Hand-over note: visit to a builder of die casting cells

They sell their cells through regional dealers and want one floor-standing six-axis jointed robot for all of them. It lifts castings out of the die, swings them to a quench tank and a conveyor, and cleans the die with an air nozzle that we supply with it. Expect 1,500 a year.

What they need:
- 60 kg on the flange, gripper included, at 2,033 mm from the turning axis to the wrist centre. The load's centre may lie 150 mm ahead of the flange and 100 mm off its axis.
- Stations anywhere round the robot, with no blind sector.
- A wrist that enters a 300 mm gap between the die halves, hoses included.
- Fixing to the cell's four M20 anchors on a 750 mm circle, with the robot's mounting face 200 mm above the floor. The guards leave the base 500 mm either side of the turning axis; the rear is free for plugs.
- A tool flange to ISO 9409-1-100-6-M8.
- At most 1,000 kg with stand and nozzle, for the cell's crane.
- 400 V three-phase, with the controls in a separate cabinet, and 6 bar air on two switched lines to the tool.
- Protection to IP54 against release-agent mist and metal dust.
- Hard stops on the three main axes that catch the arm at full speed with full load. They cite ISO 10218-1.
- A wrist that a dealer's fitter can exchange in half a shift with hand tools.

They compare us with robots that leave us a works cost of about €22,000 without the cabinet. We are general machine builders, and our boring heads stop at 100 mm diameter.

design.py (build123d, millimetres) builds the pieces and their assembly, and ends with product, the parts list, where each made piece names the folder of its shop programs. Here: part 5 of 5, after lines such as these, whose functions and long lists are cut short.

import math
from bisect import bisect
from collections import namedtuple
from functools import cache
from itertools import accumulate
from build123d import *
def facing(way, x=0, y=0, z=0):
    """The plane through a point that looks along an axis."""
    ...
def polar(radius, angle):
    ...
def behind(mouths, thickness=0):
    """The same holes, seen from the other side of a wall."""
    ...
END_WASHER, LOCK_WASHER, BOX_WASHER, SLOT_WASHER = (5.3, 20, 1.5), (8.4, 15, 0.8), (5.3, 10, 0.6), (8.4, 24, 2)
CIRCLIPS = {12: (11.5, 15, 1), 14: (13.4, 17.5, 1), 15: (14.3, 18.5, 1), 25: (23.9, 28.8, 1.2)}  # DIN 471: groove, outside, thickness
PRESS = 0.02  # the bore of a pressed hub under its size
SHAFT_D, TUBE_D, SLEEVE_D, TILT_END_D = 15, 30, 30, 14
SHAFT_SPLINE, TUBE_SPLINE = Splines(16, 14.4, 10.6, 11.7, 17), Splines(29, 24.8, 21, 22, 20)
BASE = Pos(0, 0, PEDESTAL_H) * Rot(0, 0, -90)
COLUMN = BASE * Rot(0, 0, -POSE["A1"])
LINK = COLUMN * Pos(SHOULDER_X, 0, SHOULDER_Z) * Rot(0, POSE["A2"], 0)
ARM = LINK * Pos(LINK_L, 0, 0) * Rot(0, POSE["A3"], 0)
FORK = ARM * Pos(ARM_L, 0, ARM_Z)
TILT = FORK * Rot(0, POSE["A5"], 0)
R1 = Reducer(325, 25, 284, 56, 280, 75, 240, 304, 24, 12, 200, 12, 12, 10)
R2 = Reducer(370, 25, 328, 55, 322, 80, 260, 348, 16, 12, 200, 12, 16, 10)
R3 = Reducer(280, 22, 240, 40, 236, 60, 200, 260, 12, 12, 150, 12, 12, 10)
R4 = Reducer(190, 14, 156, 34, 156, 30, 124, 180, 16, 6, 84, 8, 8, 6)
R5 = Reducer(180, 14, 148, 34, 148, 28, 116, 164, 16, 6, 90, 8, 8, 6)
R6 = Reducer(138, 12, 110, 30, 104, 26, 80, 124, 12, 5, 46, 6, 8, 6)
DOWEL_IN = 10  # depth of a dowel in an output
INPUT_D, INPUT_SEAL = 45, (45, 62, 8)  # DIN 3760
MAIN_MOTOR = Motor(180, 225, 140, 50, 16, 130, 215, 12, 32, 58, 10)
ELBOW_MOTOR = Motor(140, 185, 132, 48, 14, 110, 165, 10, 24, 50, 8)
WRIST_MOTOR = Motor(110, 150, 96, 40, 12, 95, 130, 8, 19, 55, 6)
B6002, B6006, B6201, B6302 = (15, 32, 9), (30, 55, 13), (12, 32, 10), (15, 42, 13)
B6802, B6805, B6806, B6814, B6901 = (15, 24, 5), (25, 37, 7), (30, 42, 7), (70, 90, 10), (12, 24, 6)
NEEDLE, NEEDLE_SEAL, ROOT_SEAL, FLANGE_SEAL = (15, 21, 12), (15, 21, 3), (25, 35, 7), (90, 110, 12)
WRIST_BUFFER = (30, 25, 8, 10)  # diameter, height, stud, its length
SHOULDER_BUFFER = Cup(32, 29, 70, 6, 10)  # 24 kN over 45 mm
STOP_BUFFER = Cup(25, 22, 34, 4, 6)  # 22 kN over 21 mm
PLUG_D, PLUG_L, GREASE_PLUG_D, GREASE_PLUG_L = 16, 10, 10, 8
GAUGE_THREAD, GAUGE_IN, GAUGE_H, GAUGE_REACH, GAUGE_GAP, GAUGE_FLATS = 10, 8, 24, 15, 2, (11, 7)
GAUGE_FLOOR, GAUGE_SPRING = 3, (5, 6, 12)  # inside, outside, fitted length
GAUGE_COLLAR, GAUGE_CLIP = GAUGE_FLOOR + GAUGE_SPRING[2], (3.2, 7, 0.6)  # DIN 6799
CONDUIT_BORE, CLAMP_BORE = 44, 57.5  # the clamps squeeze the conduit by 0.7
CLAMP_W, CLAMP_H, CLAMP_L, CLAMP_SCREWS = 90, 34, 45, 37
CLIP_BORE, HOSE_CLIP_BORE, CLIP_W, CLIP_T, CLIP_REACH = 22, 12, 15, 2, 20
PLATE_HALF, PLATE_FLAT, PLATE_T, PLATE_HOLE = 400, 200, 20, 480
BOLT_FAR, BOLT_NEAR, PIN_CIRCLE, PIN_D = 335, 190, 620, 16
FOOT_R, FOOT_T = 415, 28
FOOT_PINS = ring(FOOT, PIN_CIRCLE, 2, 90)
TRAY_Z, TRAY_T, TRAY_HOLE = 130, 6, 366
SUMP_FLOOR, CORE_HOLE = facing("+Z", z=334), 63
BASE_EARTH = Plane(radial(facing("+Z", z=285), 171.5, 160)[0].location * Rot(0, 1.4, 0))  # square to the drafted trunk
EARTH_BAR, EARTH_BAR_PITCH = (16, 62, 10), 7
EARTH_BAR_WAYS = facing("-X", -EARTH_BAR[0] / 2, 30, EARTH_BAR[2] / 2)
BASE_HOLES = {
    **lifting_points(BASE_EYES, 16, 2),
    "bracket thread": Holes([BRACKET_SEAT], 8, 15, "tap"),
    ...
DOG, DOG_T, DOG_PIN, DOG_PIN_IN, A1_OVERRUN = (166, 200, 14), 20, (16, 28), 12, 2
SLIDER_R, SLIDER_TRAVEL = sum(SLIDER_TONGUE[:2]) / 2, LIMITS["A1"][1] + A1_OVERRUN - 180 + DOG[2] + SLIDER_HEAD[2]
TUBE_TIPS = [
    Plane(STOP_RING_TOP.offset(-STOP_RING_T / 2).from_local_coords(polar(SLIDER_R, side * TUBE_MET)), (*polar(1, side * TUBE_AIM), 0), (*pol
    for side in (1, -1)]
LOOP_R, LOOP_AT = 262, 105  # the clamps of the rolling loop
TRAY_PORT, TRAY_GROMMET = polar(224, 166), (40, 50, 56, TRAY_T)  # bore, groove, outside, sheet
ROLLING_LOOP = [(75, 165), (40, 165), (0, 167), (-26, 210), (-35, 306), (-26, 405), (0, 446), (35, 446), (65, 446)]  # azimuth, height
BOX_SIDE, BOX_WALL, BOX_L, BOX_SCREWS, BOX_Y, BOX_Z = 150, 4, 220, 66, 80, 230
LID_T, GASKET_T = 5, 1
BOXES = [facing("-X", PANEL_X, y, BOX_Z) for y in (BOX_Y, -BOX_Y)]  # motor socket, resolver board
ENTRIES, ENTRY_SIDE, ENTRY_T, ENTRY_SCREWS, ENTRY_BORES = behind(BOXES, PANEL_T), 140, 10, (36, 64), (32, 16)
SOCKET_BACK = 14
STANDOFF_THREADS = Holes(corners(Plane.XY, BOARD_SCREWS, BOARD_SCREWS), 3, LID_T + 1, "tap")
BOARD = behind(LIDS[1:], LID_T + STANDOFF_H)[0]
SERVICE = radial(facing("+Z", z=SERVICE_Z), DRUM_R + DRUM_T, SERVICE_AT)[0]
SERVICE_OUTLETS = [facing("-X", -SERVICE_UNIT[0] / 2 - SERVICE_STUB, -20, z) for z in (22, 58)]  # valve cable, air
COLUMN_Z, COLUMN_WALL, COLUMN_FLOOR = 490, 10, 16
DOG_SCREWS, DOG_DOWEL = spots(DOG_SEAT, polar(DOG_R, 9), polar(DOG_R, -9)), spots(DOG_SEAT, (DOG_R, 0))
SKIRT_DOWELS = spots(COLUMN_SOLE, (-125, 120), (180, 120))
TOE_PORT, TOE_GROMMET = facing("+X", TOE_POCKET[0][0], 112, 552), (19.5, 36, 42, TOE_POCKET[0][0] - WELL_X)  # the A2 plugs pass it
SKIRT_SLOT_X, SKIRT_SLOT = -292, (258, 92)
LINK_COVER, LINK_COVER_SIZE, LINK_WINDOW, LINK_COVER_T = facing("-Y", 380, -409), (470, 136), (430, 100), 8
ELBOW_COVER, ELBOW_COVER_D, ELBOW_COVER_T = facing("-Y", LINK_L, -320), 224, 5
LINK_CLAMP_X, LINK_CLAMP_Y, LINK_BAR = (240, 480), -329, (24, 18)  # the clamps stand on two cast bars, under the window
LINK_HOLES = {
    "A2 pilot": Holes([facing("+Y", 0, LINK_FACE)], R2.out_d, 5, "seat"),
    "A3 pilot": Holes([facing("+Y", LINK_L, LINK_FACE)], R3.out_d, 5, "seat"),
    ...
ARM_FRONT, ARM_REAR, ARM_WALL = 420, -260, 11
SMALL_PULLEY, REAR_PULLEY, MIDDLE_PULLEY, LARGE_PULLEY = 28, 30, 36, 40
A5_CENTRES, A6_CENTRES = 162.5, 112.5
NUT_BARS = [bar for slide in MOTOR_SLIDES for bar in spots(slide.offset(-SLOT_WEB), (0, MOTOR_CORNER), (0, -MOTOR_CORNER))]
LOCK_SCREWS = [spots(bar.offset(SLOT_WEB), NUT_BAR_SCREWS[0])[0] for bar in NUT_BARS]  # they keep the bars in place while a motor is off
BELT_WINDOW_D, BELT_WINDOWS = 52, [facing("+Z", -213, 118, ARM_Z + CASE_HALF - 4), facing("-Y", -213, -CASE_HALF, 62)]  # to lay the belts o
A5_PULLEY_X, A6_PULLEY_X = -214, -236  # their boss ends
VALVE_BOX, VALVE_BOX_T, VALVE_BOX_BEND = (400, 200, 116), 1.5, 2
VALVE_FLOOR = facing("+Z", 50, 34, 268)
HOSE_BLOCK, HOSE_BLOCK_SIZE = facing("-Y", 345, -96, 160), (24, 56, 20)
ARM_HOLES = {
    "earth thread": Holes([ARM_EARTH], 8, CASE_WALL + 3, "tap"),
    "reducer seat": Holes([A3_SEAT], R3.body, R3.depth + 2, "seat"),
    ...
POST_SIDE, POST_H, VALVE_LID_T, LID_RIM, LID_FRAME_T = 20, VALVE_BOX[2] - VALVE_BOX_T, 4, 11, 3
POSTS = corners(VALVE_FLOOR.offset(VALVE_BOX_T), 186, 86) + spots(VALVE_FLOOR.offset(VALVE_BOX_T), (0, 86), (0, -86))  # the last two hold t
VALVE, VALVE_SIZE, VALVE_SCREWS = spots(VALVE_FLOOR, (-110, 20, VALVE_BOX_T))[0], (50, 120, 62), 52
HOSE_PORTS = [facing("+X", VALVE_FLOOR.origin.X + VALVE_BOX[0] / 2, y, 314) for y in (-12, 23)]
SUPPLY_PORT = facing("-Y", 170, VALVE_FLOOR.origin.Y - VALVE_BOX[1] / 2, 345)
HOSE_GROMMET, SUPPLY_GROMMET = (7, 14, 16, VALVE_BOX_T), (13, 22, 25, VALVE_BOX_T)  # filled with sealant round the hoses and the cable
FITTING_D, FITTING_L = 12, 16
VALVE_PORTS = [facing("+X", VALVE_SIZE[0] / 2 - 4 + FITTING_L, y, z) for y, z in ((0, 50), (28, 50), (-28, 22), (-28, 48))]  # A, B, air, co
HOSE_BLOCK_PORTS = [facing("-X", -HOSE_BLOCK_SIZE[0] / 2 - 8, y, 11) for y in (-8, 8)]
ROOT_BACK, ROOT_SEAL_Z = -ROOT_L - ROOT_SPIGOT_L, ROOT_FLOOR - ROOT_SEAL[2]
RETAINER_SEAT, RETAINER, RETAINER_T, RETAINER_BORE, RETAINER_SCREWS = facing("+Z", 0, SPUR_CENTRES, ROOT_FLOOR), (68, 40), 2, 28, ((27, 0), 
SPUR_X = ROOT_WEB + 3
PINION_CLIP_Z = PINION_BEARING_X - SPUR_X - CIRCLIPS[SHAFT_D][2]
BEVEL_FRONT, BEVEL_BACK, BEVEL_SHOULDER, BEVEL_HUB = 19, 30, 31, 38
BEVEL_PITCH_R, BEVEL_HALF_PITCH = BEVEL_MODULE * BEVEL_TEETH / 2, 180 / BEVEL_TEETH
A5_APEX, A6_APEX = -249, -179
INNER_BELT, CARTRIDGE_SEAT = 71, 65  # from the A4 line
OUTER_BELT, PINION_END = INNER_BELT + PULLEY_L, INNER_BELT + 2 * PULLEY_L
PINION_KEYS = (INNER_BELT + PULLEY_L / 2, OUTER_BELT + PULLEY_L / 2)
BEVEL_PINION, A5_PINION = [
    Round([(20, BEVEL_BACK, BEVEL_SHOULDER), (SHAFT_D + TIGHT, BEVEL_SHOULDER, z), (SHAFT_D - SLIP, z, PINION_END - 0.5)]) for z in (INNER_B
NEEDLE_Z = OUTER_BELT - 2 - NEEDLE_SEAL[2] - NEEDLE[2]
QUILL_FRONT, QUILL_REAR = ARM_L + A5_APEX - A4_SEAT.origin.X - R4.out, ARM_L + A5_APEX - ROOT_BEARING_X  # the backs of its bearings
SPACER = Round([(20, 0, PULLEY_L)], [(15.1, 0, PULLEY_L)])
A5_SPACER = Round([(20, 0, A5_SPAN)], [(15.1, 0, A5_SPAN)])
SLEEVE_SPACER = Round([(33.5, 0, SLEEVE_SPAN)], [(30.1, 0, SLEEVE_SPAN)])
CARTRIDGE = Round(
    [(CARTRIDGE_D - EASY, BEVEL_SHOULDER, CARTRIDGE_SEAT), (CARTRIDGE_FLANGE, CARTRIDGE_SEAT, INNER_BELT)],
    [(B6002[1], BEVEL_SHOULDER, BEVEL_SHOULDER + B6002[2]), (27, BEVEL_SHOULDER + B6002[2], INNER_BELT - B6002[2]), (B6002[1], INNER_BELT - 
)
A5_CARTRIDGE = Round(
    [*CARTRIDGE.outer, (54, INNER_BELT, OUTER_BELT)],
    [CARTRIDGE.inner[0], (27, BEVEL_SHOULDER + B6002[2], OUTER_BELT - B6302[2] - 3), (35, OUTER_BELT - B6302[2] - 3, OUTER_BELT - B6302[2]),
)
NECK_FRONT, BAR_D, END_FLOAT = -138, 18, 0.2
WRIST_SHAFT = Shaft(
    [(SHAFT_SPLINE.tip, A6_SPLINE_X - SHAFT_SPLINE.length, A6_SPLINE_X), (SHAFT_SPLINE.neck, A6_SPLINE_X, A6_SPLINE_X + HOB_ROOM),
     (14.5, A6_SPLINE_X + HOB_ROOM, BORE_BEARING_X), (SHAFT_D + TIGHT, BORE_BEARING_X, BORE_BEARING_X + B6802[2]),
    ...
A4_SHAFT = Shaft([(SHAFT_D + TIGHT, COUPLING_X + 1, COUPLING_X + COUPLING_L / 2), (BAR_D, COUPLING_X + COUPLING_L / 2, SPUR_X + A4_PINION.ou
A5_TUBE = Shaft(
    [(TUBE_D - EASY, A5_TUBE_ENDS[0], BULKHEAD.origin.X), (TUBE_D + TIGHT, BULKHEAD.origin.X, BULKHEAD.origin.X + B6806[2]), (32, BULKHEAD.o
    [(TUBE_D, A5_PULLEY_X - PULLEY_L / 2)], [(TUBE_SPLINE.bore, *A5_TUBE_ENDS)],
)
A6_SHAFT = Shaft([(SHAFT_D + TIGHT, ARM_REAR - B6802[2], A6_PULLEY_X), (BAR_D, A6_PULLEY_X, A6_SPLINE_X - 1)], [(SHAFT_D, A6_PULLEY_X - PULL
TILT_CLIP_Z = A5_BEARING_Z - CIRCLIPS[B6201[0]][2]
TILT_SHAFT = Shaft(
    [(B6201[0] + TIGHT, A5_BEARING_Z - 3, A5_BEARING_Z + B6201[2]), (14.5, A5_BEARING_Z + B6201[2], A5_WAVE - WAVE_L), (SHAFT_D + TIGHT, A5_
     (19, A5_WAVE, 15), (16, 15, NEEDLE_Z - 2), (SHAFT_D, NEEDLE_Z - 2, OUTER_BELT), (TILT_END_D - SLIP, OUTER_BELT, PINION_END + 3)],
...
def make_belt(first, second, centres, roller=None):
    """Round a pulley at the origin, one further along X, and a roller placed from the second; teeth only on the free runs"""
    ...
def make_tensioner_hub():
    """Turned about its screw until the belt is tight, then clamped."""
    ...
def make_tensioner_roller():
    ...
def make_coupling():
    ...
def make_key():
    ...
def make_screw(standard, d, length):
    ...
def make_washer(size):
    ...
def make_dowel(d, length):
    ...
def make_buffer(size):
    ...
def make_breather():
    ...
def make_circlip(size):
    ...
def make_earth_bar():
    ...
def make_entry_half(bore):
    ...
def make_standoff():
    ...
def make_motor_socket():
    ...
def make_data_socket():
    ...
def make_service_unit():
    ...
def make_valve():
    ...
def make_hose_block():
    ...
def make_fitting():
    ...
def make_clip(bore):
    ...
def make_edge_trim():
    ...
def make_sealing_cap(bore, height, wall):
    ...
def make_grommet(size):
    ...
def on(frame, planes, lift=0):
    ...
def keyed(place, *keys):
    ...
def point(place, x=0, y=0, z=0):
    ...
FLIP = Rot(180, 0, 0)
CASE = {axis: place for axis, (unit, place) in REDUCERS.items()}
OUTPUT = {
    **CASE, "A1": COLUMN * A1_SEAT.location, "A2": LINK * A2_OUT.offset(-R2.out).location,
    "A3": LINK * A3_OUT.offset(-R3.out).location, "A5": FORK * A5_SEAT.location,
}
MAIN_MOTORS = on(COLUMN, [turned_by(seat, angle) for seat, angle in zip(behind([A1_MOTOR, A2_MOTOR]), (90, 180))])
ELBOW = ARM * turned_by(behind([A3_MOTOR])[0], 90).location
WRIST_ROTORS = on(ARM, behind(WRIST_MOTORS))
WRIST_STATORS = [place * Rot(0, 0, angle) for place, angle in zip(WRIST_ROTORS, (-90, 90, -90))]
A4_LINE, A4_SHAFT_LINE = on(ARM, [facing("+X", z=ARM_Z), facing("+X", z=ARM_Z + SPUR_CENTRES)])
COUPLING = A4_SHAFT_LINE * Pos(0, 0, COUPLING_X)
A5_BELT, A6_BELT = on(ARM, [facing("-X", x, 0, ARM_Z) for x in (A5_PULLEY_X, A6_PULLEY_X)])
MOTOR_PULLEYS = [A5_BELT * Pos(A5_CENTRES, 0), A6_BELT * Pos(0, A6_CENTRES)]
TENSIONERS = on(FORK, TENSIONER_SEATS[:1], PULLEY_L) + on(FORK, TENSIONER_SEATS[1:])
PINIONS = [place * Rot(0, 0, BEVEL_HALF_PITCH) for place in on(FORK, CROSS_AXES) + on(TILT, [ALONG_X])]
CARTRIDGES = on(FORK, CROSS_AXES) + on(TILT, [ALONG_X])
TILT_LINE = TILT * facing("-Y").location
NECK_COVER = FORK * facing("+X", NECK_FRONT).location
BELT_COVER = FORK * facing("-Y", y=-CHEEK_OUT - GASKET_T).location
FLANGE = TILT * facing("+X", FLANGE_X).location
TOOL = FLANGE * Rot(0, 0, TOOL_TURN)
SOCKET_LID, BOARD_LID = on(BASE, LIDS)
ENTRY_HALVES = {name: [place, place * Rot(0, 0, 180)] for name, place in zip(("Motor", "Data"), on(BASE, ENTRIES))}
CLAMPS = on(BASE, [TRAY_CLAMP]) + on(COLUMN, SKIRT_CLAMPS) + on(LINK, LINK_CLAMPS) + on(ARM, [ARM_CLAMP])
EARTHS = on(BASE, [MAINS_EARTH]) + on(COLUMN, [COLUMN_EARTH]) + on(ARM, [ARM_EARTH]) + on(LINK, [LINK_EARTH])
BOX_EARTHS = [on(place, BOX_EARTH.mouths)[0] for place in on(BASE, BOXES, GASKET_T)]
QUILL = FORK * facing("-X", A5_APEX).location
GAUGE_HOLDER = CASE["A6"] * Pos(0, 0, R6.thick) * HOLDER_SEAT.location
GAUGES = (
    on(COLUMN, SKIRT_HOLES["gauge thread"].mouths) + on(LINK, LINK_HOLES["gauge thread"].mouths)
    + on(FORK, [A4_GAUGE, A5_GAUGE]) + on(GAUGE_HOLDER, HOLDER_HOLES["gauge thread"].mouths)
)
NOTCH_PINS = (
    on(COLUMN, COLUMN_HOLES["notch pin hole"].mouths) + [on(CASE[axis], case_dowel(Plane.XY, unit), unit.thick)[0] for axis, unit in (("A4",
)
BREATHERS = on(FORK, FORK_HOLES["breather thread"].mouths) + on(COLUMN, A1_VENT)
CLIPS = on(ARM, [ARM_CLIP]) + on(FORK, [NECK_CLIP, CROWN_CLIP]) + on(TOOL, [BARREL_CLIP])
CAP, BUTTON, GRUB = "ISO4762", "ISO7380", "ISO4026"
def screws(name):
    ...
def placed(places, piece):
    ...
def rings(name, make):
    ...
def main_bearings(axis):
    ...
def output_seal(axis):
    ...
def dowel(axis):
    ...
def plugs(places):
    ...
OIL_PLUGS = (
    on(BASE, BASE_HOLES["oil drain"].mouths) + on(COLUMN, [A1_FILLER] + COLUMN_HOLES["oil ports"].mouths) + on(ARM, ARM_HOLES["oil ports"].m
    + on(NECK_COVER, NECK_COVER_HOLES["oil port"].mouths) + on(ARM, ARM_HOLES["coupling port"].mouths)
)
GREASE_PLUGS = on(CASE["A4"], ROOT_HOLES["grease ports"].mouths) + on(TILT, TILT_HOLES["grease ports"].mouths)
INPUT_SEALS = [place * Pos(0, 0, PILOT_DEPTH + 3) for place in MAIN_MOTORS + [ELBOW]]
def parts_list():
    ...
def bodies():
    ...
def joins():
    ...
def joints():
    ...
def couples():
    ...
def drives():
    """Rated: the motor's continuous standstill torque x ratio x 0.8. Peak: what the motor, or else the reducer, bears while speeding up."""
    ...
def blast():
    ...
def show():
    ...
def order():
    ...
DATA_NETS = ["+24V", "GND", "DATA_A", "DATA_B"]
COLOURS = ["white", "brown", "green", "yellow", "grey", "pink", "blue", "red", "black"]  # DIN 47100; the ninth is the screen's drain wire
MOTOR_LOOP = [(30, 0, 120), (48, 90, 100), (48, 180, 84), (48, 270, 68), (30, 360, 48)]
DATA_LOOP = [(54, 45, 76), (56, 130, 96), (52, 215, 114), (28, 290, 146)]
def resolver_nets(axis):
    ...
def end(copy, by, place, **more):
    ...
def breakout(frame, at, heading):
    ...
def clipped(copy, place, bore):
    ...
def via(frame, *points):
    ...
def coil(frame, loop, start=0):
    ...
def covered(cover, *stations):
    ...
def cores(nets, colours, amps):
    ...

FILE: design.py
def cable_set():
    coils_in, air_in = on(BASE * SERVICE.location, SERVICE_OUTLETS)
    air_out, coils_out = on(ARM * VALVE.location, VALVE_PORTS[2:])
    socket_box, tails = BASE * BOXES[0].location, []
    ends = {
        "X30": end("Motor socket-1", "heavy-duty 40", SOCKET_LID * Pos(0, 0, -SOCKET_BACK) * FLIP, amps=16, fitted_in_place=True),
        "air in": end("Service unit-1", "fitting", air_in), "coils in": end("Service unit-1", "M12 4", coils_in, fitted_in_place=True),
        **{f"earth {n}": end(f"Earth screw-{n}", "ring M8", place * Pos(0, 0, LOCK_WASHER[2]) * Rot(0, -90, 0)) for n, place in enumerate(EARTHS[1:], 2)},
        "earth bar": end("Earth bar-1", "ferrule", BASE * BASE_EARTH.location * EARTH_BAR_WAYS.location, pitch=EARTH_BAR_PITCH),
        **{f"box {n}": end(f"Box earth screw-{n}", "ring M5", place * Pos(0, 0, BOX_WASHER[2]) * Rot(0, 0, 180 * (n - 1)) * Rot(0, -90, 0)) for n, place in enumerate(BOX_EARTHS, 1)},
        "jackets": {"by": "strip", **breakout(socket_box, (0, 0, 12), (0, 0, 1))},
        "air": end("Valve-1", "fitting", air_out), "coils": end("Valve-1", "M8 3", coils_out),
    }
    cables = [
        {"kind": "PU hose 8x6 blue", "d": 8, "from": "air in", "to": "air"},
        {"kind": "3x0.34 robot cable grey", "from": "coils in", "to": "coils", "cores": cores(("COIL_A", "COIL_B", "COIL_0V"), COLOURS, 0.1)},
    ]
    motors = [("Main", n, MAIN_MOTOR, place, 4, 16) for n, place in enumerate(MAIN_MOTORS, 1)] + [("Elbow", 1, ELBOW_MOTOR, ELBOW, 1.5, 8)]
    motors += [("Wrist", n, WRIST_MOTOR, place, 1, 3) for n, place in enumerate(WRIST_STATORS, 1)]
    for axis, (size, n, motor, place, section, amps) in enumerate(motors, 1):
        power, resolver = on(place, motor_sockets(motor))
        housing, label = f"{size} motor housing-{n}", f"labelled A{axis}"
        ends[f"XM{axis}"] = end(housing, "M23 6", power, keyed=label, fitted_in_place=True)
        ends[f"XP{axis}"] = end(housing, "M17 9", resolver, keyed=label, fitted_in_place=True)
        ends[f"X{axis}"] = {"board": "Resolver board-1", "ref": f"J{axis}", "keyed": label}
        leads = (("U", "black", amps), ("V", "brown", amps), ("PE", "green-yellow", 0), ("BRAKE", "red", 1), ("BRAKE_0V", "blue", 1), ("W", "grey", amps))
        tails += [[f"{net}_{axis}", f"X30.{pin}", f"jackets.{pin}", f"{section} mm2 flex 600 V {colour}", load] for pin, (net, colour, load) in enumerate(leads, 6 * axis - 5)]
        cables += [
            {"kind": f"6x{section} screened robot cable 600 V", "from": "jackets", "to": f"XM{axis}",
             "cores": [[f"{net}_{axis}", str(6 * axis - 6 + pin), str(pin), colour, load] for pin, (net, colour, load) in enumerate(leads, 1)]},
            {"kind": "9x0.14 screened robot cable", "from": f"X{axis}", "to": f"XP{axis}", "cores": cores(resolver_nets(axis), COLOURS, 0.05)},
        ]
    holds = {f"clamp {n}": {"by": f"Clamp half-{2 * n}", **breakout(place, (0, 0, CLAMP_H), (1, 0, 0))} for n, place in enumerate(CLAMPS, 1)}
    holds |= {
        "Arm clip": clipped("Arm clip-1", CLIPS[0], CLIP_BORE),
        "toe": {"by": "Column grommet-1", **breakout(COLUMN, TOE_PORT.offset(-TOE_GROMMET[3] / 2).origin, (1, 0, 0))},
        **{hold: {"by": f"{name} entry half-1", **breakout(ENTRY_HALVES[name][0], (0, 0, ENTRY_T / 2), (0, 0, 1))} for hold, name in (("socket", "Motor"), ("board", "Data"))},
        "drum": breakout(BASE, (-190, 175, 190), (0.7, 0.7, -0.1)),
        "service": breakout(BASE, (40, 300, 75), (-0.3, -1, 0)), "column": breakout(COLUMN, (-300, -100, 540), (0, -1, 0.25)),
        "A1": breakout(COLUMN, (-210, -150, 735), (1, 0.7, 0.4)), "A2": breakout(COLUMN, (205, 200, 562), (0.1, 1, 0.45)),
        "grommet": {"by": "Supply grommet-1", **breakout(ARM, SUPPLY_PORT.origin, (0, 1, 0))},
        "A3": breakout(ARM, (-40, 118, 92), (-1, 0, -0.2)), "wrist": breakout(ARM, (-450, 85, 240), (-1, 0, 0.2)),
    }
    conduit = f"conduit {CONDUIT_BORE}"
    runs = [[f"X{axis}", 375, *coil(BASE * BOARD.location, DATA_LOOP, start), "board"] for axis, start in enumerate((125, 90, 55, 235, 270, 305), 1)] + [
        covered("ties", "board", 320, *via(BASE, (-235, -30, 235), (-225, 80, 225)), "drum"),
        covered("ties", "X30", 395, *coil(socket_box, MOTOR_LOOP), "jackets"), covered("ties", "jackets", 23, "socket", 160, "drum"),
        ["earth bar", 305, *via(BASE, (-190, 45, 235), (-240, 30, 275), (-280, 20, 328), (-315, 30, 322)), "box 1"],
        ["earth bar", 320, *via(BASE, (-190, 35, 235), (-240, 0, 275), (-280, -15, 328), (-315, -30, 322)), "box 2"],
        ["earth bar", 175, *via(BASE, (-172, 75, 235), (-205, 115, 205)), "drum"], ["earth 4", 310, *via(LINK, (295, -225, 25), (335, -310, 40)), "clamp 4"],
        ["earth 2", 165, "column"], ["earth 3", 185, *via(ARM, (-150, 150, 72)), "A3"],
        ["air in", 300, *via(BASE, (52, 405, 150)), "service"], ["coils in", 235, *via(BASE, (45, 372, 130)), "service"],
        covered("ties", "service", 580, *via(BASE, (-50, 235, 60), (-160, 165, 55), (*TRAY_PORT, TRAY_Z), (-225, 110, 185)), "drum"),
        covered("ties", "drum", 155, "clamp 1"),
        covered(conduit, "clamp 1", 1380, *via(BASE, *[(*polar(LOOP_R, angle), z) for angle, z in ROLLING_LOOP]), "clamp 2"),
        covered("braid", "clamp 2", 500, *via(COLUMN, (-200, 190, 440), (-282, 80, 455), (SKIRT_SLOT_X, -10, 495)), "column"),
        covered("ties", "column", 290, *via(COLUMN, (-290, -200, 640)), "A1"), ["A1", 140, "XM1"], ["A1", 160, "XP1"],
        covered("ties", "A1", 625, *via(COLUMN, (-155, -60, 770), (-118, 40, 750), (-85, 112, 690), (20, 125, 575)), "toe", 127, "A2"),
        ["A2", 192, *via(COLUMN, (228, 245, 640)), "XM2"], ["A2", 218, *via(COLUMN, (228, 278, 640)), "XP2"],
        covered(conduit, "column", 260, *via(COLUMN, (-285, -215, 545)), "clamp 3"),
        covered(conduit, "clamp 3", 870, *via(COLUMN, (40, -340, 530), (150, -338, 560), (240, -337, 628), (288, -341, 730), (286, -352, 845)), "clamp 4"),
        covered(conduit, "clamp 4", LINK_CLAMP_X[1] - LINK_CLAMP_X[0], "clamp 5"),
        covered(conduit, "clamp 5", 780, *via(LINK, (680, -400, 8), (760, -435, -25), (788, -440, -105), (755, -380, -165), (700, -280, -182)), "clamp 6"),
        covered("ties", "clamp 6", 560, *via(ARM, (243, -62, 35), (212, -66, 0), (184, -96, 28), (174, -112, 150), (170, -122, 280), (170, -104, 335)), "grommet"),
        ["grommet", 255, *via(ARM, (140, -20, 340), (40, 26, 295)), "air"], ["grommet", 220, *via(ARM, (145, -10, 345), (60, 26, 322)), "coils"],
        covered("braid", "clamp 6", 505, *via(ARM, (240, 5, 32), (190, 95, 55), (80, 118, 92)), "A3"),
        ["A3", 275, *via(ARM, (-115, 140, 60), (-155, 185, 45), (-152, 228, 70)), "XM3"], ["A3", 315, *via(ARM, (-115, 150, 55), (-160, 215, 45), (-152, 268, 72)), "XP3"],
        covered("braid", "A3", 170, "Arm clip", 330, *via(ARM, (-290, 92, 68), (-345, 84, 140), (-390, 84, 210)), "wrist"),
    ]
    for name, length in {"XM4": 270, "XP4": 300, "XM5": 275, "XP5": 245, "XM6": 410, "XP6": 430}.items():
        _, y, z = (ARM.inverse() * Pos(*ends[name]["at"])).position
        runs.append(["wrist", length, *via(ARM, (-545 - 0.1 * (240 - z), (85 + y) / 2, (240 + z) / 2)), name])
    earths = [["PE", f"earth bar.{n}", far, "4 mm2 flex green-yellow"] for n, far in enumerate(("X30.PE", "earth 2.1", "earth 3.1", "earth 4.1", "box 1.1", "box 2.1"), 1)]
    return {"name": "Cable set", "after": "@valve box", "ends": ends, "holds": holds, "runs": runs, "cables": cables, "wires": tails + earths}


def data_lead():
    ends = {"X31": end("Data socket-1", "solder", BOARD_LID * Pos(0, 0, -LID_T - 2) * FLIP, pitch=3, after="Data socket screw-1"), "X7": {"board": "Resolver board-1", "ref": "J7"}}
    wires = [[net, f"X31.{pin}", f"X7.{pin}", f"AWG24 {colour}", 0.4] for pin, (net, colour) in enumerate(zip(DATA_NETS, ("red", "black", "green", "yellow")), 1)]
    round_the_edge = via(BASE * BOARD.location, (25, 8, -18), (63, 18, -5), (62, 20, 25), (52, 21, 38))
    return {"name": "Data lead", "after": "Resolver board-1", "ends": ends, "runs": [covered("twisted", "X31", 160, *round_the_edge, "X7")], "wires": wires}


def hose(first, last):
    return {"kind": "PU hose 6x4 blue", "d": 6, "from": first, "to": last}


def valve_hose(k):
    port, wall, block = ARM * VALVE.location * VALVE_PORTS[k].location, HOSE_PORTS[k], ARM * HOSE_BLOCK.location * HOSE_BLOCK_PORTS[k].location
    way_down = via(ARM, tuple(wall.offset(-30).origin), tuple(wall.origin), (288 + 12 * k, -45 + 25 * k, 295), (280 + 12 * k, -104, 205 + 8 * k))
    ends = {"in": end("Valve-1", "fitting", port), "out": end("Hose block-1", "fitting", block)}
    return {"name": f"Valve hose {k + 1}", "after": "@valve box", "ends": ends, "runs": [["in", 550, *way_down, "out"]], "cables": [hose("in", "out")]}


def tool_hoses():
    """One loop under the forearm takes up A4; another beside the tool takes up A5 and A6."""
    ends, runs, cables = {}, [], []
    outlets = on(ARM * HOSE_BLOCK.location * Rot(0, 0, 180), HOSE_BLOCK_PORTS)
    for n, (block, port) in enumerate(zip(outlets, on(TOOL, TOOL_PORTS, FITTING_L)), 1):
        ends |= {f"in {n}": end("Hose block-1", "fitting", block), f"out {n}": end(f"Tool fitting-{n}", "fitting", port)}
        runs += [[f"in {n}", 42, "block"], ["clip 3", 270 - 40 * n, point(port, 0, -8, 56), f"out {n}"]]
        cables.append(hose(f"in {n}", f"out {n}"))
    holds = {
        "block": breakout(ARM * HOSE_BLOCK.location, (60, 0, 16), (1, 0, 0)),
        **{f"clip {n}": clipped(f"Hose clip-{n}", CLIPS[n], HOSE_CLIP_BORE) for n in (1, 2, 3)},
    }
    runs += [
        covered("ties", "block", 860, *via(ARM, (450, -125, 80), (440, -95, -100), (490, -45, -160), (535, -35, -60), (550, -35, 35)), "clip 1"),
        covered("ties", "clip 1", 300, *via(FORK, (-165, 50, -82), (-120, 112, -62), (-60, 133, -26)), "clip 2"),
        covered("ties", "clip 2", 600, *via(TILT, (90, 138, -70), (170, 120, -175), (255, 75, -70)), "clip 3"),
    ]
    return {"name": "Tool hoses", "after": "Tool fitting-2", "ends": ends, "holds": holds, "runs": runs, "cables": cables}


if __name__ == "__main__":
    assembly = Compound(children=[
        make_floor_plate(),  # Floor plate-1
        *placed([Pos(0, 0, PLATE_T) * Rot(0, 0, angle) for angle in (90, -90)], make_pedestal_wall()),  # Pedestal wall
        BASE * make_pedestal_top(),  # Pedestal top-1
        *placed(on(BASE, FOOT_PINS, -FOOT_T - 18), make_dowel(PIN_D, 40)),  # Base pin
        BASE * make_base(),  # Base-1
        BASE * SUMP_FLOOR.offset(-11).location * make_sealing_cap(CORE_HOLE, 10, 2),  # Sump cap-1
        BASE * make_cable_tray(),  # Cable tray-1
        BASE * make_front_shell(),  # Front shell-1
        BASE * make_rear_shell(),  # Rear shell-1
        BASE * make_box_panel(),  # Box panel-1
        *placed(on(BASE, BOXES, GASKET_T), make_junction_box()),  # Junction box
        *placed(on(BASE, BOXES, GASKET_T + BOX_L) + on(BASE, BOXES), make_box_gasket()),  # Box gasket
        *placed(ENTRY_HALVES["Motor"], make_entry_half(ENTRY_BORES[0])),  # Motor entry half
        *placed(ENTRY_HALVES["Data"], make_entry_half(ENTRY_BORES[1])),  # Data entry half
        *screws("Entry screw"),  # Entry screw
        BASE * BASE_EARTH.location * make_earth_bar(),  # Earth bar-1
        *screws("Earth bar screw"),  # Earth bar screw
        SOCKET_LID * make_socket_lid(),  # Socket lid-1
        SOCKET_LID * make_motor_socket(),  # Motor socket-1
        BOARD_LID * make_board_lid(),  # Board lid-1
        BOARD_LID * make_data_socket(),  # Data socket-1
        *placed(on(BOARD_LID, behind(STANDOFF_THREADS.mouths, LID_T)), make_standoff()),  # Standoff
        BASE * BOARD.location * make_resolver_board(),  # Resolver board-1
        BASE * SERVICE.location * make_service_unit(),  # Service unit-1
        *screws("Foot bolt"),  # Foot bolt
        *screws("Tray screw"),  # Tray screw
        *screws("Panel screw"),  # Panel screw
        *screws("Box screw"),  # Box screw
        *screws("Lid screw"),  # Lid screw
        *placed(BOX_EARTHS, make_washer(BOX_WASHER)),  # Box lock washer
        *screws("Box earth screw"),  # Box earth screw
        *screws("Motor socket screw"),  # Motor socket screw
        *screws("Data socket screw"),  # Data socket screw
        *screws("Board screw"),  # Board screw
        *screws("Drum screw"),  # Drum screw
        *screws("Service unit screw"),  # Service unit screw
        CASE["A1"] * make_reducer_case(R1),  # A1 reducer case-1
        OUTPUT["A1"] * make_reducer_output(R1),  # A1 reducer output-1
        MAIN_MOTORS[0] * make_input_gear(MAIN_MOTOR, 155),  # A1 reducer input-1
        *main_bearings("A1"),  # A1 main bearing
        output_seal("A1"),  # A1 output seal-1
        dowel("A1"),  # A1 dowel-1
        *screws("A1 case screw"),  # A1 case screw
        *screws("A1 output screw"),  # A1 output screw
        BASE * make_stop_ring(),  # Stop ring-1
        *placed(on(BASE, TUBE_TIPS), make_crush_tube()),  # Crush tube
        *screws("Crush tube screw"),  # Crush tube screw
        BASE * make_stop_slider(),  # Stop slider-1
        BASE * make_slider_keeper(),  # Slider keeper-1
        *screws("Keeper screw"),  # Keeper screw
        COLUMN * make_stop_dog(),  # Stop dog-1
        *placed(on(COLUMN, DOG_DOWEL, -DOG_PIN_IN), make_dowel(DOG_PIN[0] + PRESS, DOG_PIN[1])),  # Dog dowel
        *screws("Dog screw"),  # Dog screw
        COLUMN * make_column(),  # Column-1
        COLUMN * make_skirt(),  # Skirt-1
        *placed(on(COLUMN, SKIRT_DOWELS, -DOWEL_IN), make_dowel(8, 2 * DOWEL_IN)),  # Skirt dowel
        *placed(MAIN_MOTORS, make_motor_housing(MAIN_MOTOR)),  # Main motor housing
        *placed(MAIN_MOTORS, make_motor_insert(MAIN_MOTOR, 0)),  # Main motor stator
        *placed(MAIN_MOTORS, make_motor_insert(MAIN_MOTOR, 1)),  # Main motor brake
        *placed(MAIN_MOTORS, make_motor_insert(MAIN_MOTOR, 2)),  # Main motor resolver
        *placed(MAIN_MOTORS, make_motor_rotor(MAIN_MOTOR)),  # Main motor rotor
        *screws("Skirt screw"),  # Skirt screw
        *screws("A1 motor screw"),  # A1 motor screw
        *screws("A2 motor screw"),  # A2 motor screw
        CASE["A2"] * make_reducer_case(R2),  # A2 reducer case-1
        OUTPUT["A2"] * make_reducer_output(R2),  # A2 reducer output-1
        MAIN_MOTORS[1] * make_input_gear(MAIN_MOTOR, 120),  # A2 reducer input-1
        *main_bearings("A2"),  # A2 main bearing
        output_seal("A2"),  # A2 output seal-1
        dowel("A2"),  # A2 dowel-1
        *screws("A2 case screw"),  # A2 case screw
        *screws("A2 output screw"),  # A2 output screw
        LINK * make_link_arm(),  # Link arm-1
        LINK * LINK_COVER.location * make_link_cover(),  # Link cover-1
        LINK * ELBOW_COVER.location * make_elbow_cover(),  # Elbow cover-1
        *placed(on(LINK, LINK_HOLES["A2 buffer threads"].mouths), make_crush_cup(SHOULDER_BUFFER)),  # Shoulder buffer
        *placed(on(LINK, LINK_HOLES["A3 buffer threads"].mouths), make_crush_cup(STOP_BUFFER)),  # Stop buffer
        *screws("Shoulder buffer screw"),  # Shoulder buffer screw
        *screws("Stop buffer screw"),  # Stop buffer screw
        *screws("Link cover screw"),  # Link cover screw
        *screws("Elbow cover screw"),  # Elbow cover screw
        CASE["A3"] * make_reducer_case(R3),  # A3 reducer case-1
        OUTPUT["A3"] * make_reducer_output(R3),  # A3 reducer output-1
        ELBOW * make_input_gear(ELBOW_MOTOR, 170),  # A3 reducer input-1
        *main_bearings("A3"),  # A3 main bearing
        output_seal("A3"),  # A3 output seal-1
        dowel("A3"),  # A3 dowel-1
        *screws("A3 case screw"),  # A3 case screw
        *screws("A3 output screw"),  # A3 output screw
        ARM * make_arm(),  # Arm-1
        *screws("Flank screw"),  # Flank screw
        *placed([ELBOW], make_motor_housing(ELBOW_MOTOR)),  # Elbow motor housing
        *placed([ELBOW], make_motor_insert(ELBOW_MOTOR, 0)),  # Elbow motor stator
        *placed([ELBOW], make_motor_insert(ELBOW_MOTOR, 1)),  # Elbow motor brake
        *placed([ELBOW], make_motor_insert(ELBOW_MOTOR, 2)),  # Elbow motor resolver
        *placed([ELBOW], make_motor_rotor(ELBOW_MOTOR)),  # Elbow motor rotor
        *screws("A3 motor screw"),  # A3 motor screw
        *placed(INPUT_SEALS, make_lip_seal(INPUT_SEAL)),  # Input seal
        ARM * make_motor_plate(),  # Motor plate-1
        *placed(on(ARM, NUT_BARS), make_nut_bar()),  # Nut bar
        *placed(on(ARM, LOCK_SCREWS), make_washer(SLOT_WASHER)),  # Slot washer
        *screws("Nut bar screw"),  # Nut bar screw
        *placed(on(ARM, behind(BELT_WINDOWS)), make_sealing_cap(BELT_WINDOW_D + 0.2, 10, 2)),  # Window cap
        *placed(WRIST_STATORS, make_motor_housing(WRIST_MOTOR)),  # Wrist motor housing
        *placed(WRIST_STATORS, make_motor_insert(WRIST_MOTOR, 0)),  # Wrist motor stator

        *placed(WRIST_STATORS, make_motor_insert(WRIST_MOTOR, 1)),  # Wrist motor brake
        *placed(WRIST_STATORS, make_motor_insert(WRIST_MOTOR, 2)),  # Wrist motor resolver
        *placed(WRIST_ROTORS, make_motor_rotor(WRIST_MOTOR)),  # Wrist motor rotor
        *screws("Plate screw"),  # Plate screw
        *screws("Wrist motor screw"),  # Wrist motor screw
        *screws("Draw screw"),  # Draw screw
        COUPLING * make_coupling(),  # Coupling-1
        *screws("Coupling screw"),  # Coupling screw
        A4_SHAFT_LINE * make_drive_shaft(A4_SHAFT, SHAFT_SPLINE),  # A4 shaft-1
        A4_LINE * make_drive_shaft(A5_TUBE, TUBE_SPLINE),  # A5 tube-1
        A4_LINE * make_drive_shaft(A6_SHAFT, SHAFT_SPLINE),  # A6 shaft-1
        A4_LINE * make_wrist_shaft(),  # Wrist shaft-1
        *placed(MOTOR_PULLEYS, make_pulley(REAR_PULLEY, WRIST_MOTOR.shaft, set_screw=True)),  # Motor pulley
        *screws("Pulley screw"),  # Pulley screw
        A5_BELT * make_pulley(REAR_PULLEY, TUBE_D, set_screw=True),  # Tube pulley-1
        *screws("Tube pulley screw"),  # Tube pulley screw
        A6_BELT * make_pulley(REAR_PULLEY, SHAFT_D, pressed=True),  # Shaft pulley-1
        A5_BELT * make_belt(REAR_PULLEY, REAR_PULLEY, A5_CENTRES),  # A5 motor belt-1
        A6_BELT * Rot(0, 0, 90) * make_belt(REAR_PULLEY, REAR_PULLEY, A6_CENTRES),  # A6 motor belt-1
        CASE["A4"] * make_wrist_root(),  # Wrist root-1
        *screws("Root screw"),  # Root screw
        *placed(on(ARM, ARM_HOLES["wrist dowel hole"].mouths, -DOWEL_IN), make_dowel(6, 2 * DOWEL_IN)),  # Root dowel
        CASE["A4"] * Pos(0, 0, ROOT_SEAL_Z) * make_lip_seal(ROOT_SEAL),  # Root seal-1
        QUILL * Pos(0, 0, QUILL_REAR + END_FLOAT) * make_circlip(CIRCLIPS[B6805[0]]),  # Root circlip-1
        A4_SHAFT_LINE * Pos(0, 0, SPUR_X) * make_a4_pinion(),  # A4 pinion-1
        CASE["A4"] * RETAINER_SEAT.location * make_bearing_retainer(),  # Bearing retainer-1
        *screws("Retainer screw"),  # Retainer screw
        A4_SHAFT_LINE * Pos(0, 0, SPUR_X + PINION_CLIP_Z) * make_circlip(CIRCLIPS[SHAFT_D]),  # Pinion circlip-1
        A4_LINE * Pos(0, 0, SPUR_X) * make_a4_wheel(),  # A4 wheel-1
        CASE["A4"] * make_reducer_case(R4),  # A4 reducer case-1
        OUTPUT["A4"] * make_reducer_output(R4),  # A4 reducer output-1
        CASE["A4"] * make_wave_generator(R4),  # A4 reducer input-1
        *main_bearings("A4"),  # A4 main bearing
        output_seal("A4"),  # A4 output seal-1
        dowel("A4"),  # A4 dowel-1
        *screws("A4 case screw"),  # A4 case screw
        *screws("A4 output screw"),  # A4 output screw
        FORK * make_fork(),  # Fork-1
        FORK * make_side_arm(),  # Side arm-1
        *placed(on(FORK, SIDE_DOWELS, -SIDE_DOWEL[1] / 2), make_dowel(SIDE_DOWEL[0] + PRESS, SIDE_DOWEL[1])),  # Side arm dowel
        NECK_COVER * make_neck_cover(),  # Neck cover-1
        *placed(on(NECK_COVER, NECK_COVER_HOLES["buffer threads"].mouths), make_buffer(WRIST_BUFFER)),  # Wrist buffer
        BELT_COVER * Pos(0, 0, -GASKET_T) * make_cheek_gasket(),  # Cheek gasket-1
        BELT_COVER * make_belt_cover(),  # Belt cover-1
        *screws("Side arm screw"),  # Side arm screw
        *screws("Neck cover screw"),  # Neck cover screw
        *screws("Belt cover screw"),  # Belt cover screw
        QUILL * make_tube_bevel(),  # Tube bevel-1
        FORK * facing("-X", A6_APEX).location * make_shaft_bevel(),  # Shaft bevel-1
        PINIONS[0] * make_bevel_pinion(A5_PINION, PINION_KEYS[1:]),  # A5 pinion-1
        CARTRIDGES[0] * make_cartridge(A5_CARTRIDGE),  # A5 cartridge-1
        PINIONS[0] * Pos(0, 0, BEVEL_SHOULDER + B6002[2]) * make_spacer(A5_SPACER),  # A5 spacer-1
        *placed(PINIONS[1:], make_bevel_pinion(BEVEL_PINION, PINION_KEYS)),  # Bevel pinion
        *placed(CARTRIDGES[1:], make_cartridge(CARTRIDGE)),  # Cartridge
        *placed([place * Pos(0, 0, BEVEL_SHOULDER + B6002[2]) for place in PINIONS[1:]], make_spacer(SPACER)),  # Spacer
        *placed([place * Pos(0, 0, z) for place, z in zip(PINIONS[1:], (OUTER_BELT, INNER_BELT))], make_spacer(SPACER)),  # Spacer
        *placed([place * Pos(0, 0, PINION_END) for place in PINIONS], make_washer(END_WASHER)),  # End washer
        *screws("Fork cartridge screw"),  # Fork cartridge screw
        *screws("Tilt cartridge screw"),  # Tilt cartridge screw
        *screws("Pinion end screw"),  # Pinion end screw
        PINIONS[0] * Pos(0, 0, OUTER_BELT) * make_pulley(SMALL_PULLEY, SHAFT_D),  # Small pulley-1
        PINIONS[1] * Pos(0, 0, INNER_BELT) * make_pulley(MIDDLE_PULLEY, SHAFT_D),  # Middle pulley-1
        TILT_LINE * Pos(0, 0, OUTER_BELT) * make_pulley(LARGE_PULLEY, TILT_END_D),  # Large pulley-1
        TILT_LINE * Pos(0, 0, INNER_BELT) * make_pulley(LARGE_PULLEY, SLEEVE_D),  # Sleeve pulley-1
        CARTRIDGES[0] * Pos(0, 0, OUTER_BELT) * make_belt(SMALL_PULLEY, LARGE_PULLEY, -A5_APEX, TENSIONER_AT[0]),  # A5 wrist belt-1
        CARTRIDGES[1] * Pos(0, 0, INNER_BELT) * make_belt(MIDDLE_PULLEY, LARGE_PULLEY, -A6_APEX, TENSIONER_AT[1]),  # A6 wrist belt-1
        FORK * TENSIONER_SEATS[0].location * make_spacer(TENSIONER_POST),  # Tensioner post-1
        *placed(TENSIONERS, make_tensioner_hub()),  # Tensioner hub
        *placed([place * Pos(-TENSIONER_THROW, 0) for place in TENSIONERS], make_tensioner_roller()),  # Tensioner roller
        *screws("A5 tensioner screw"),  # A5 tensioner screw
        *screws("A6 tensioner screw"),  # A6 tensioner screw
        A4_LINE * Pos(0, 0, A5_PULLEY_X) * make_spacer(TUBE_RING),  # Tube ring-1
        A4_LINE * Pos(0, 0, ARM_REAR) * make_washer(SHAFT_RING),  # Shaft ring-1
        TILT * make_tilt_housing(),  # Tilt housing-1
        TILT_LINE * make_bevel_sleeve(),  # Bevel sleeve-1
        TILT_LINE * Pos(0, 0, BEVEL_SHOULDER + B6806[2]) * make_spacer(SLEEVE_SPACER),  # Sleeve spacer-1
        TILT_LINE * Pos(0, 0, NEEDLE_Z) * make_bush(NEEDLE),  # Needle bearing-1
        TILT_LINE * Pos(0, 0, OUTER_BELT - 1.5) * FLIP * make_lip_seal(NEEDLE_SEAL),  # Sleeve seal-1
        TILT_LINE * make_tilt_shaft(),  # Tilt shaft-1
        TILT_LINE * Pos(0, 0, TILT_CLIP_Z) * make_circlip(CIRCLIPS[B6201[0]]),  # Tilt circlip-1
        TILT_LINE * Pos(0, 0, PINION_END) * make_circlip(CIRCLIPS[TILT_END_D]),  # Pulley circlip-1
        *placed(keyed(A4_SHAFT_LINE, *A4_SHAFT.keys), make_key()),  # Key
        *placed(keyed(A4_LINE, *A5_TUBE.keys, *A6_SHAFT.keys, *WRIST_SHAFT.keys), make_key()),  # Key
        *placed(keyed(TILT_LINE, *TILT_SHAFT.keys), make_key()),  # Key
        *placed([keyed(place, (SHAFT_D, PINION_KEYS[seat]))[0] for place, seat in zip(PINIONS, (1, 0, 1))], make_key()),  # Key
        *placed(keyed(TILT_LINE, (SLEEVE_D, PINION_KEYS[0])), make_key()),  # Key
        *rings("Pinion bearing", make_inner_ring),  # Pinion bearing inner
        *rings("Pinion bearing", make_outer_ring),  # Pinion bearing outer
        *rings("A4 shaft bearing", make_inner_ring),  # A4 shaft bearing inner
        *rings("A4 shaft bearing", make_outer_ring),  # A4 shaft bearing outer
        *rings("Tube bearing", make_inner_ring),  # Tube bearing inner
        *rings("Tube bearing", make_outer_ring),  # Tube bearing outer
        *rings("A6 shaft bearing", make_inner_ring),  # A6 shaft bearing inner
        *rings("A6 shaft bearing", make_outer_ring),  # A6 shaft bearing outer
        *rings("Root bearing", make_inner_ring),  # Root bearing inner
        *rings("Root bearing", make_outer_ring),  # Root bearing outer
        *rings("Cover bearing", make_inner_ring),  # Cover bearing inner
        *rings("Cover bearing", make_outer_ring),  # Cover bearing outer
        *rings("A5 input bearing", make_inner_ring),  # A5 input bearing inner
        *rings("A5 input bearing", make_outer_ring),  # A5 input bearing outer
        *rings("Sleeve bearing", make_inner_ring),  # Sleeve bearing inner
        *rings("Sleeve bearing", make_outer_ring),  # Sleeve bearing outer
        *rings("Pulley bearing", make_inner_ring),  # Pulley bearing inner
        *rings("Pulley bearing", make_outer_ring),  # Pulley bearing outer
        *rings("Trunnion bearing", make_inner_ring),  # Trunnion bearing inner
        *rings("Trunnion bearing", make_outer_ring),  # Trunnion bearing outer
        *rings("Tilt bearing", make_inner_ring),  # Tilt bearing inner
        *rings("Tilt bearing", make_outer_ring),  # Tilt bearing outer
        CASE["A5"] * make_reducer_case(R5),  # A5 reducer case-1
        OUTPUT["A5"] * make_reducer_output(R5),  # A5 reducer output-1
        CASE["A5"] * make_wave_generator(R5),  # A5 reducer input-1
        *main_bearings("A5"),  # A5 main bearing
        output_seal("A5"),  # A5 output seal-1
        dowel("A5"),  # A5 dowel-1
        *screws("A5 case screw"),  # A5 case screw
        *screws("A5 output screw"),  # A5 output screw
        CASE["A6"] * make_reducer_case(R6),  # A6 reducer case-1
        OUTPUT["A6"] * make_reducer_output(R6),  # A6 reducer output-1
        CASE["A6"] * Rot(0, 0, BEVEL_HALF_PITCH) * make_wave_generator(R6),  # A6 reducer input-1
        *main_bearings("A6"),  # A6 main bearing
        output_seal("A6"),  # A6 output seal-1
        dowel("A6"),  # A6 dowel-1
        *screws("A6 case screw"),  # A6 case screw
        *screws("A6 output screw"),  # A6 output screw
        CASE["A6"] * Pos(0, 0, R6.thick) * make_seal_ring(),  # Seal ring-1
        CASE["A6"] * Pos(0, 0, R6.thick + SEAL_RING_L) * FLIP * make_lip_seal(FLANGE_SEAL),  # Flange seal-1
        FLANGE * make_tool_flange(),  # Tool flange-1
        *placed(on(FLANGE, FLANGE_HOLES["pin hole"].mouths, -DOWEL_IN), make_dowel(FLANGE_PIN, 2 * DOWEL_IN)),  # Flange pin
        FLANGE * Pos(0, 0, -14) * make_sealing_cap(FLANGE_BORE, 6, 1.2),  # Flange cap-1
        FLANGE * make_tool_adapter(),  # Tool adapter-1
        TOOL * make_tool_barrel(),  # Tool barrel-1
        *placed(on(TOOL, TOOL_PORTS), make_fitting()),  # Tool fitting
        *screws("Adapter screw"),  # Adapter screw
        *screws("Tool set screw"),  # Tool set screw
        ARM * make_valve_box(),  # Valve box-1
        *placed(on(ARM, POSTS), make_corner_post()),  # Corner post
        ARM * VALVE_FLOOR.offset(VALVE_BOX[2]).location * make_lid_rim(GASKET_T),  # Valve gasket-1
        ARM * VALVE_FLOOR.offset(VALVE_BOX[2] + GASKET_T).location * make_valve_lid(),  # Valve lid-1
        ARM * VALVE.location * make_valve(),  # Valve-1
        ARM * HOSE_BLOCK.location * make_hose_block(),  # Hose block-1
        *placed(on(ARM, HOSE_PORTS), make_grommet(HOSE_GROMMET)),  # Hose grommet
        ARM * SUPPLY_PORT.location * make_grommet(SUPPLY_GROMMET),  # Supply grommet-1
        *screws("Valve box screw"),  # Valve box screw
        *screws("Valve screw"),  # Valve screw
        *screws("Post screw"),  # Post screw
        ARM * VALVE_FLOOR.offset(VALVE_BOX[2] + GASKET_T + VALVE_LID_T).location * make_lid_rim(LID_FRAME_T),  # Lid frame-1
        *screws("Valve lid screw"),  # Valve lid screw
        *screws("Hose block screw"),  # Hose block screw
        *placed([half for place in CLAMPS for half in (place, place * Pos(0, 0, 2 * CLAMP_H) * FLIP)], make_clamp_half()),  # Clamp half
        *screws("Tray clamp screw"),  # Tray clamp screw
        *screws("Skirt clamp screw"),  # Skirt clamp screw
        *screws("Link clamp screw"),  # Link clamp screw
        *screws("Arm clamp screw"),  # Arm clamp screw
        CLIPS[0] * make_clip(CLIP_BORE),  # Arm clip-1
        *placed(CLIPS[1:], make_clip(HOSE_CLIP_BORE)),  # Hose clip
        BASE * Pos(*TRAY_PORT, TRAY_Z + TRAY_T) * make_grommet(TRAY_GROMMET),  # Tray grommet-1
        COLUMN * TOE_PORT.location * make_grommet(TOE_GROMMET),  # Column grommet-1
        COLUMN * Pos(SKIRT_SLOT_X, 0, COLUMN_Z) * make_edge_trim(),  # Edge trim-1
        *placed(EARTHS, make_washer(LOCK_WASHER)),  # Earth lock washer
        *screws("Earth screw"),  # Earth screw
        *screws("Clip screw"),  # Clip screw
        *plugs(OIL_PLUGS),  # Oil plug
        *placed(GAUGES, make_zeroing_cartridge()),  # Zeroing cartridge
        *placed(GAUGES, make_gauge_pin()),  # Gauge pin
        *placed([place * Pos(0, 0, GAUGE_FLOOR) for place in GAUGES], make_gauge_spring()),  # Gauge spring
        *placed([place * Pos(0, 0, -GAUGE_IN - GAUGE_CLIP[2]) for place in GAUGES], make_circlip(GAUGE_CLIP)),  # Gauge clip
        *screws("Gauge cap"),  # Gauge cap
        *placed(NOTCH_PINS, make_notch_pin()),  # Notch pin
        BASE * make_notch_bracket(),  # Notch bracket-1
        *placed(on(BASE, BASE_HOLES["bracket dowel holes"].mouths, -DOWEL_IN), make_dowel(6, 2 * DOWEL_IN)),  # Bracket dowel
        *screws("Bracket screw"),  # Bracket screw
        GAUGE_HOLDER * make_gauge_holder(),  # Gauge holder-1
        *screws("Holder screw"),  # Holder screw
        *placed(GREASE_PLUGS, make_screw(GRUB, GREASE_PLUG_D, GREASE_PLUG_L)),  # Grease plug
        *placed(BREATHERS, make_breather()),  # Breather
    ])

    product = {
        "name": "Six-axis industrial robot, 60 kg, 2033 mm reach",
        "yearly": 1500,
        "pieces": parts_list(),
        "bodies": bodies(),
        "joins": joins(),
        "joints": joints(),
        "couples": couples(),
        "followers": [{"joint": "trailing stop", "between": ["Stop slider-1", "Stop dog-1"], "pushed": True}],
        "stops": [{"joint": "trailing stop", "at": side * SLIDER_TRAVEL, "between": ["Stop slider-1", f"Crush tube-{n}"]} for n, side in ((1, 1), (2, -1))],
        "drives": drives(),
        "harnesses": [cable_set(), data_lead(), valve_hose(0), valve_hose(1), tool_hoses()],
        "tools": [{"on": "Tool flange-1", "at": point(FLANGE), "payload_kg": 60}],
        "order": order(),
        "show": show(),
        "stands": False,
        "mounted": ["Floor plate-1"],
        "spec": {"grams": 665000 + 160000, "volts": 400, "mates": [["Tool flange-1", "PCD 100"]], "flows": [blast()]},
    }
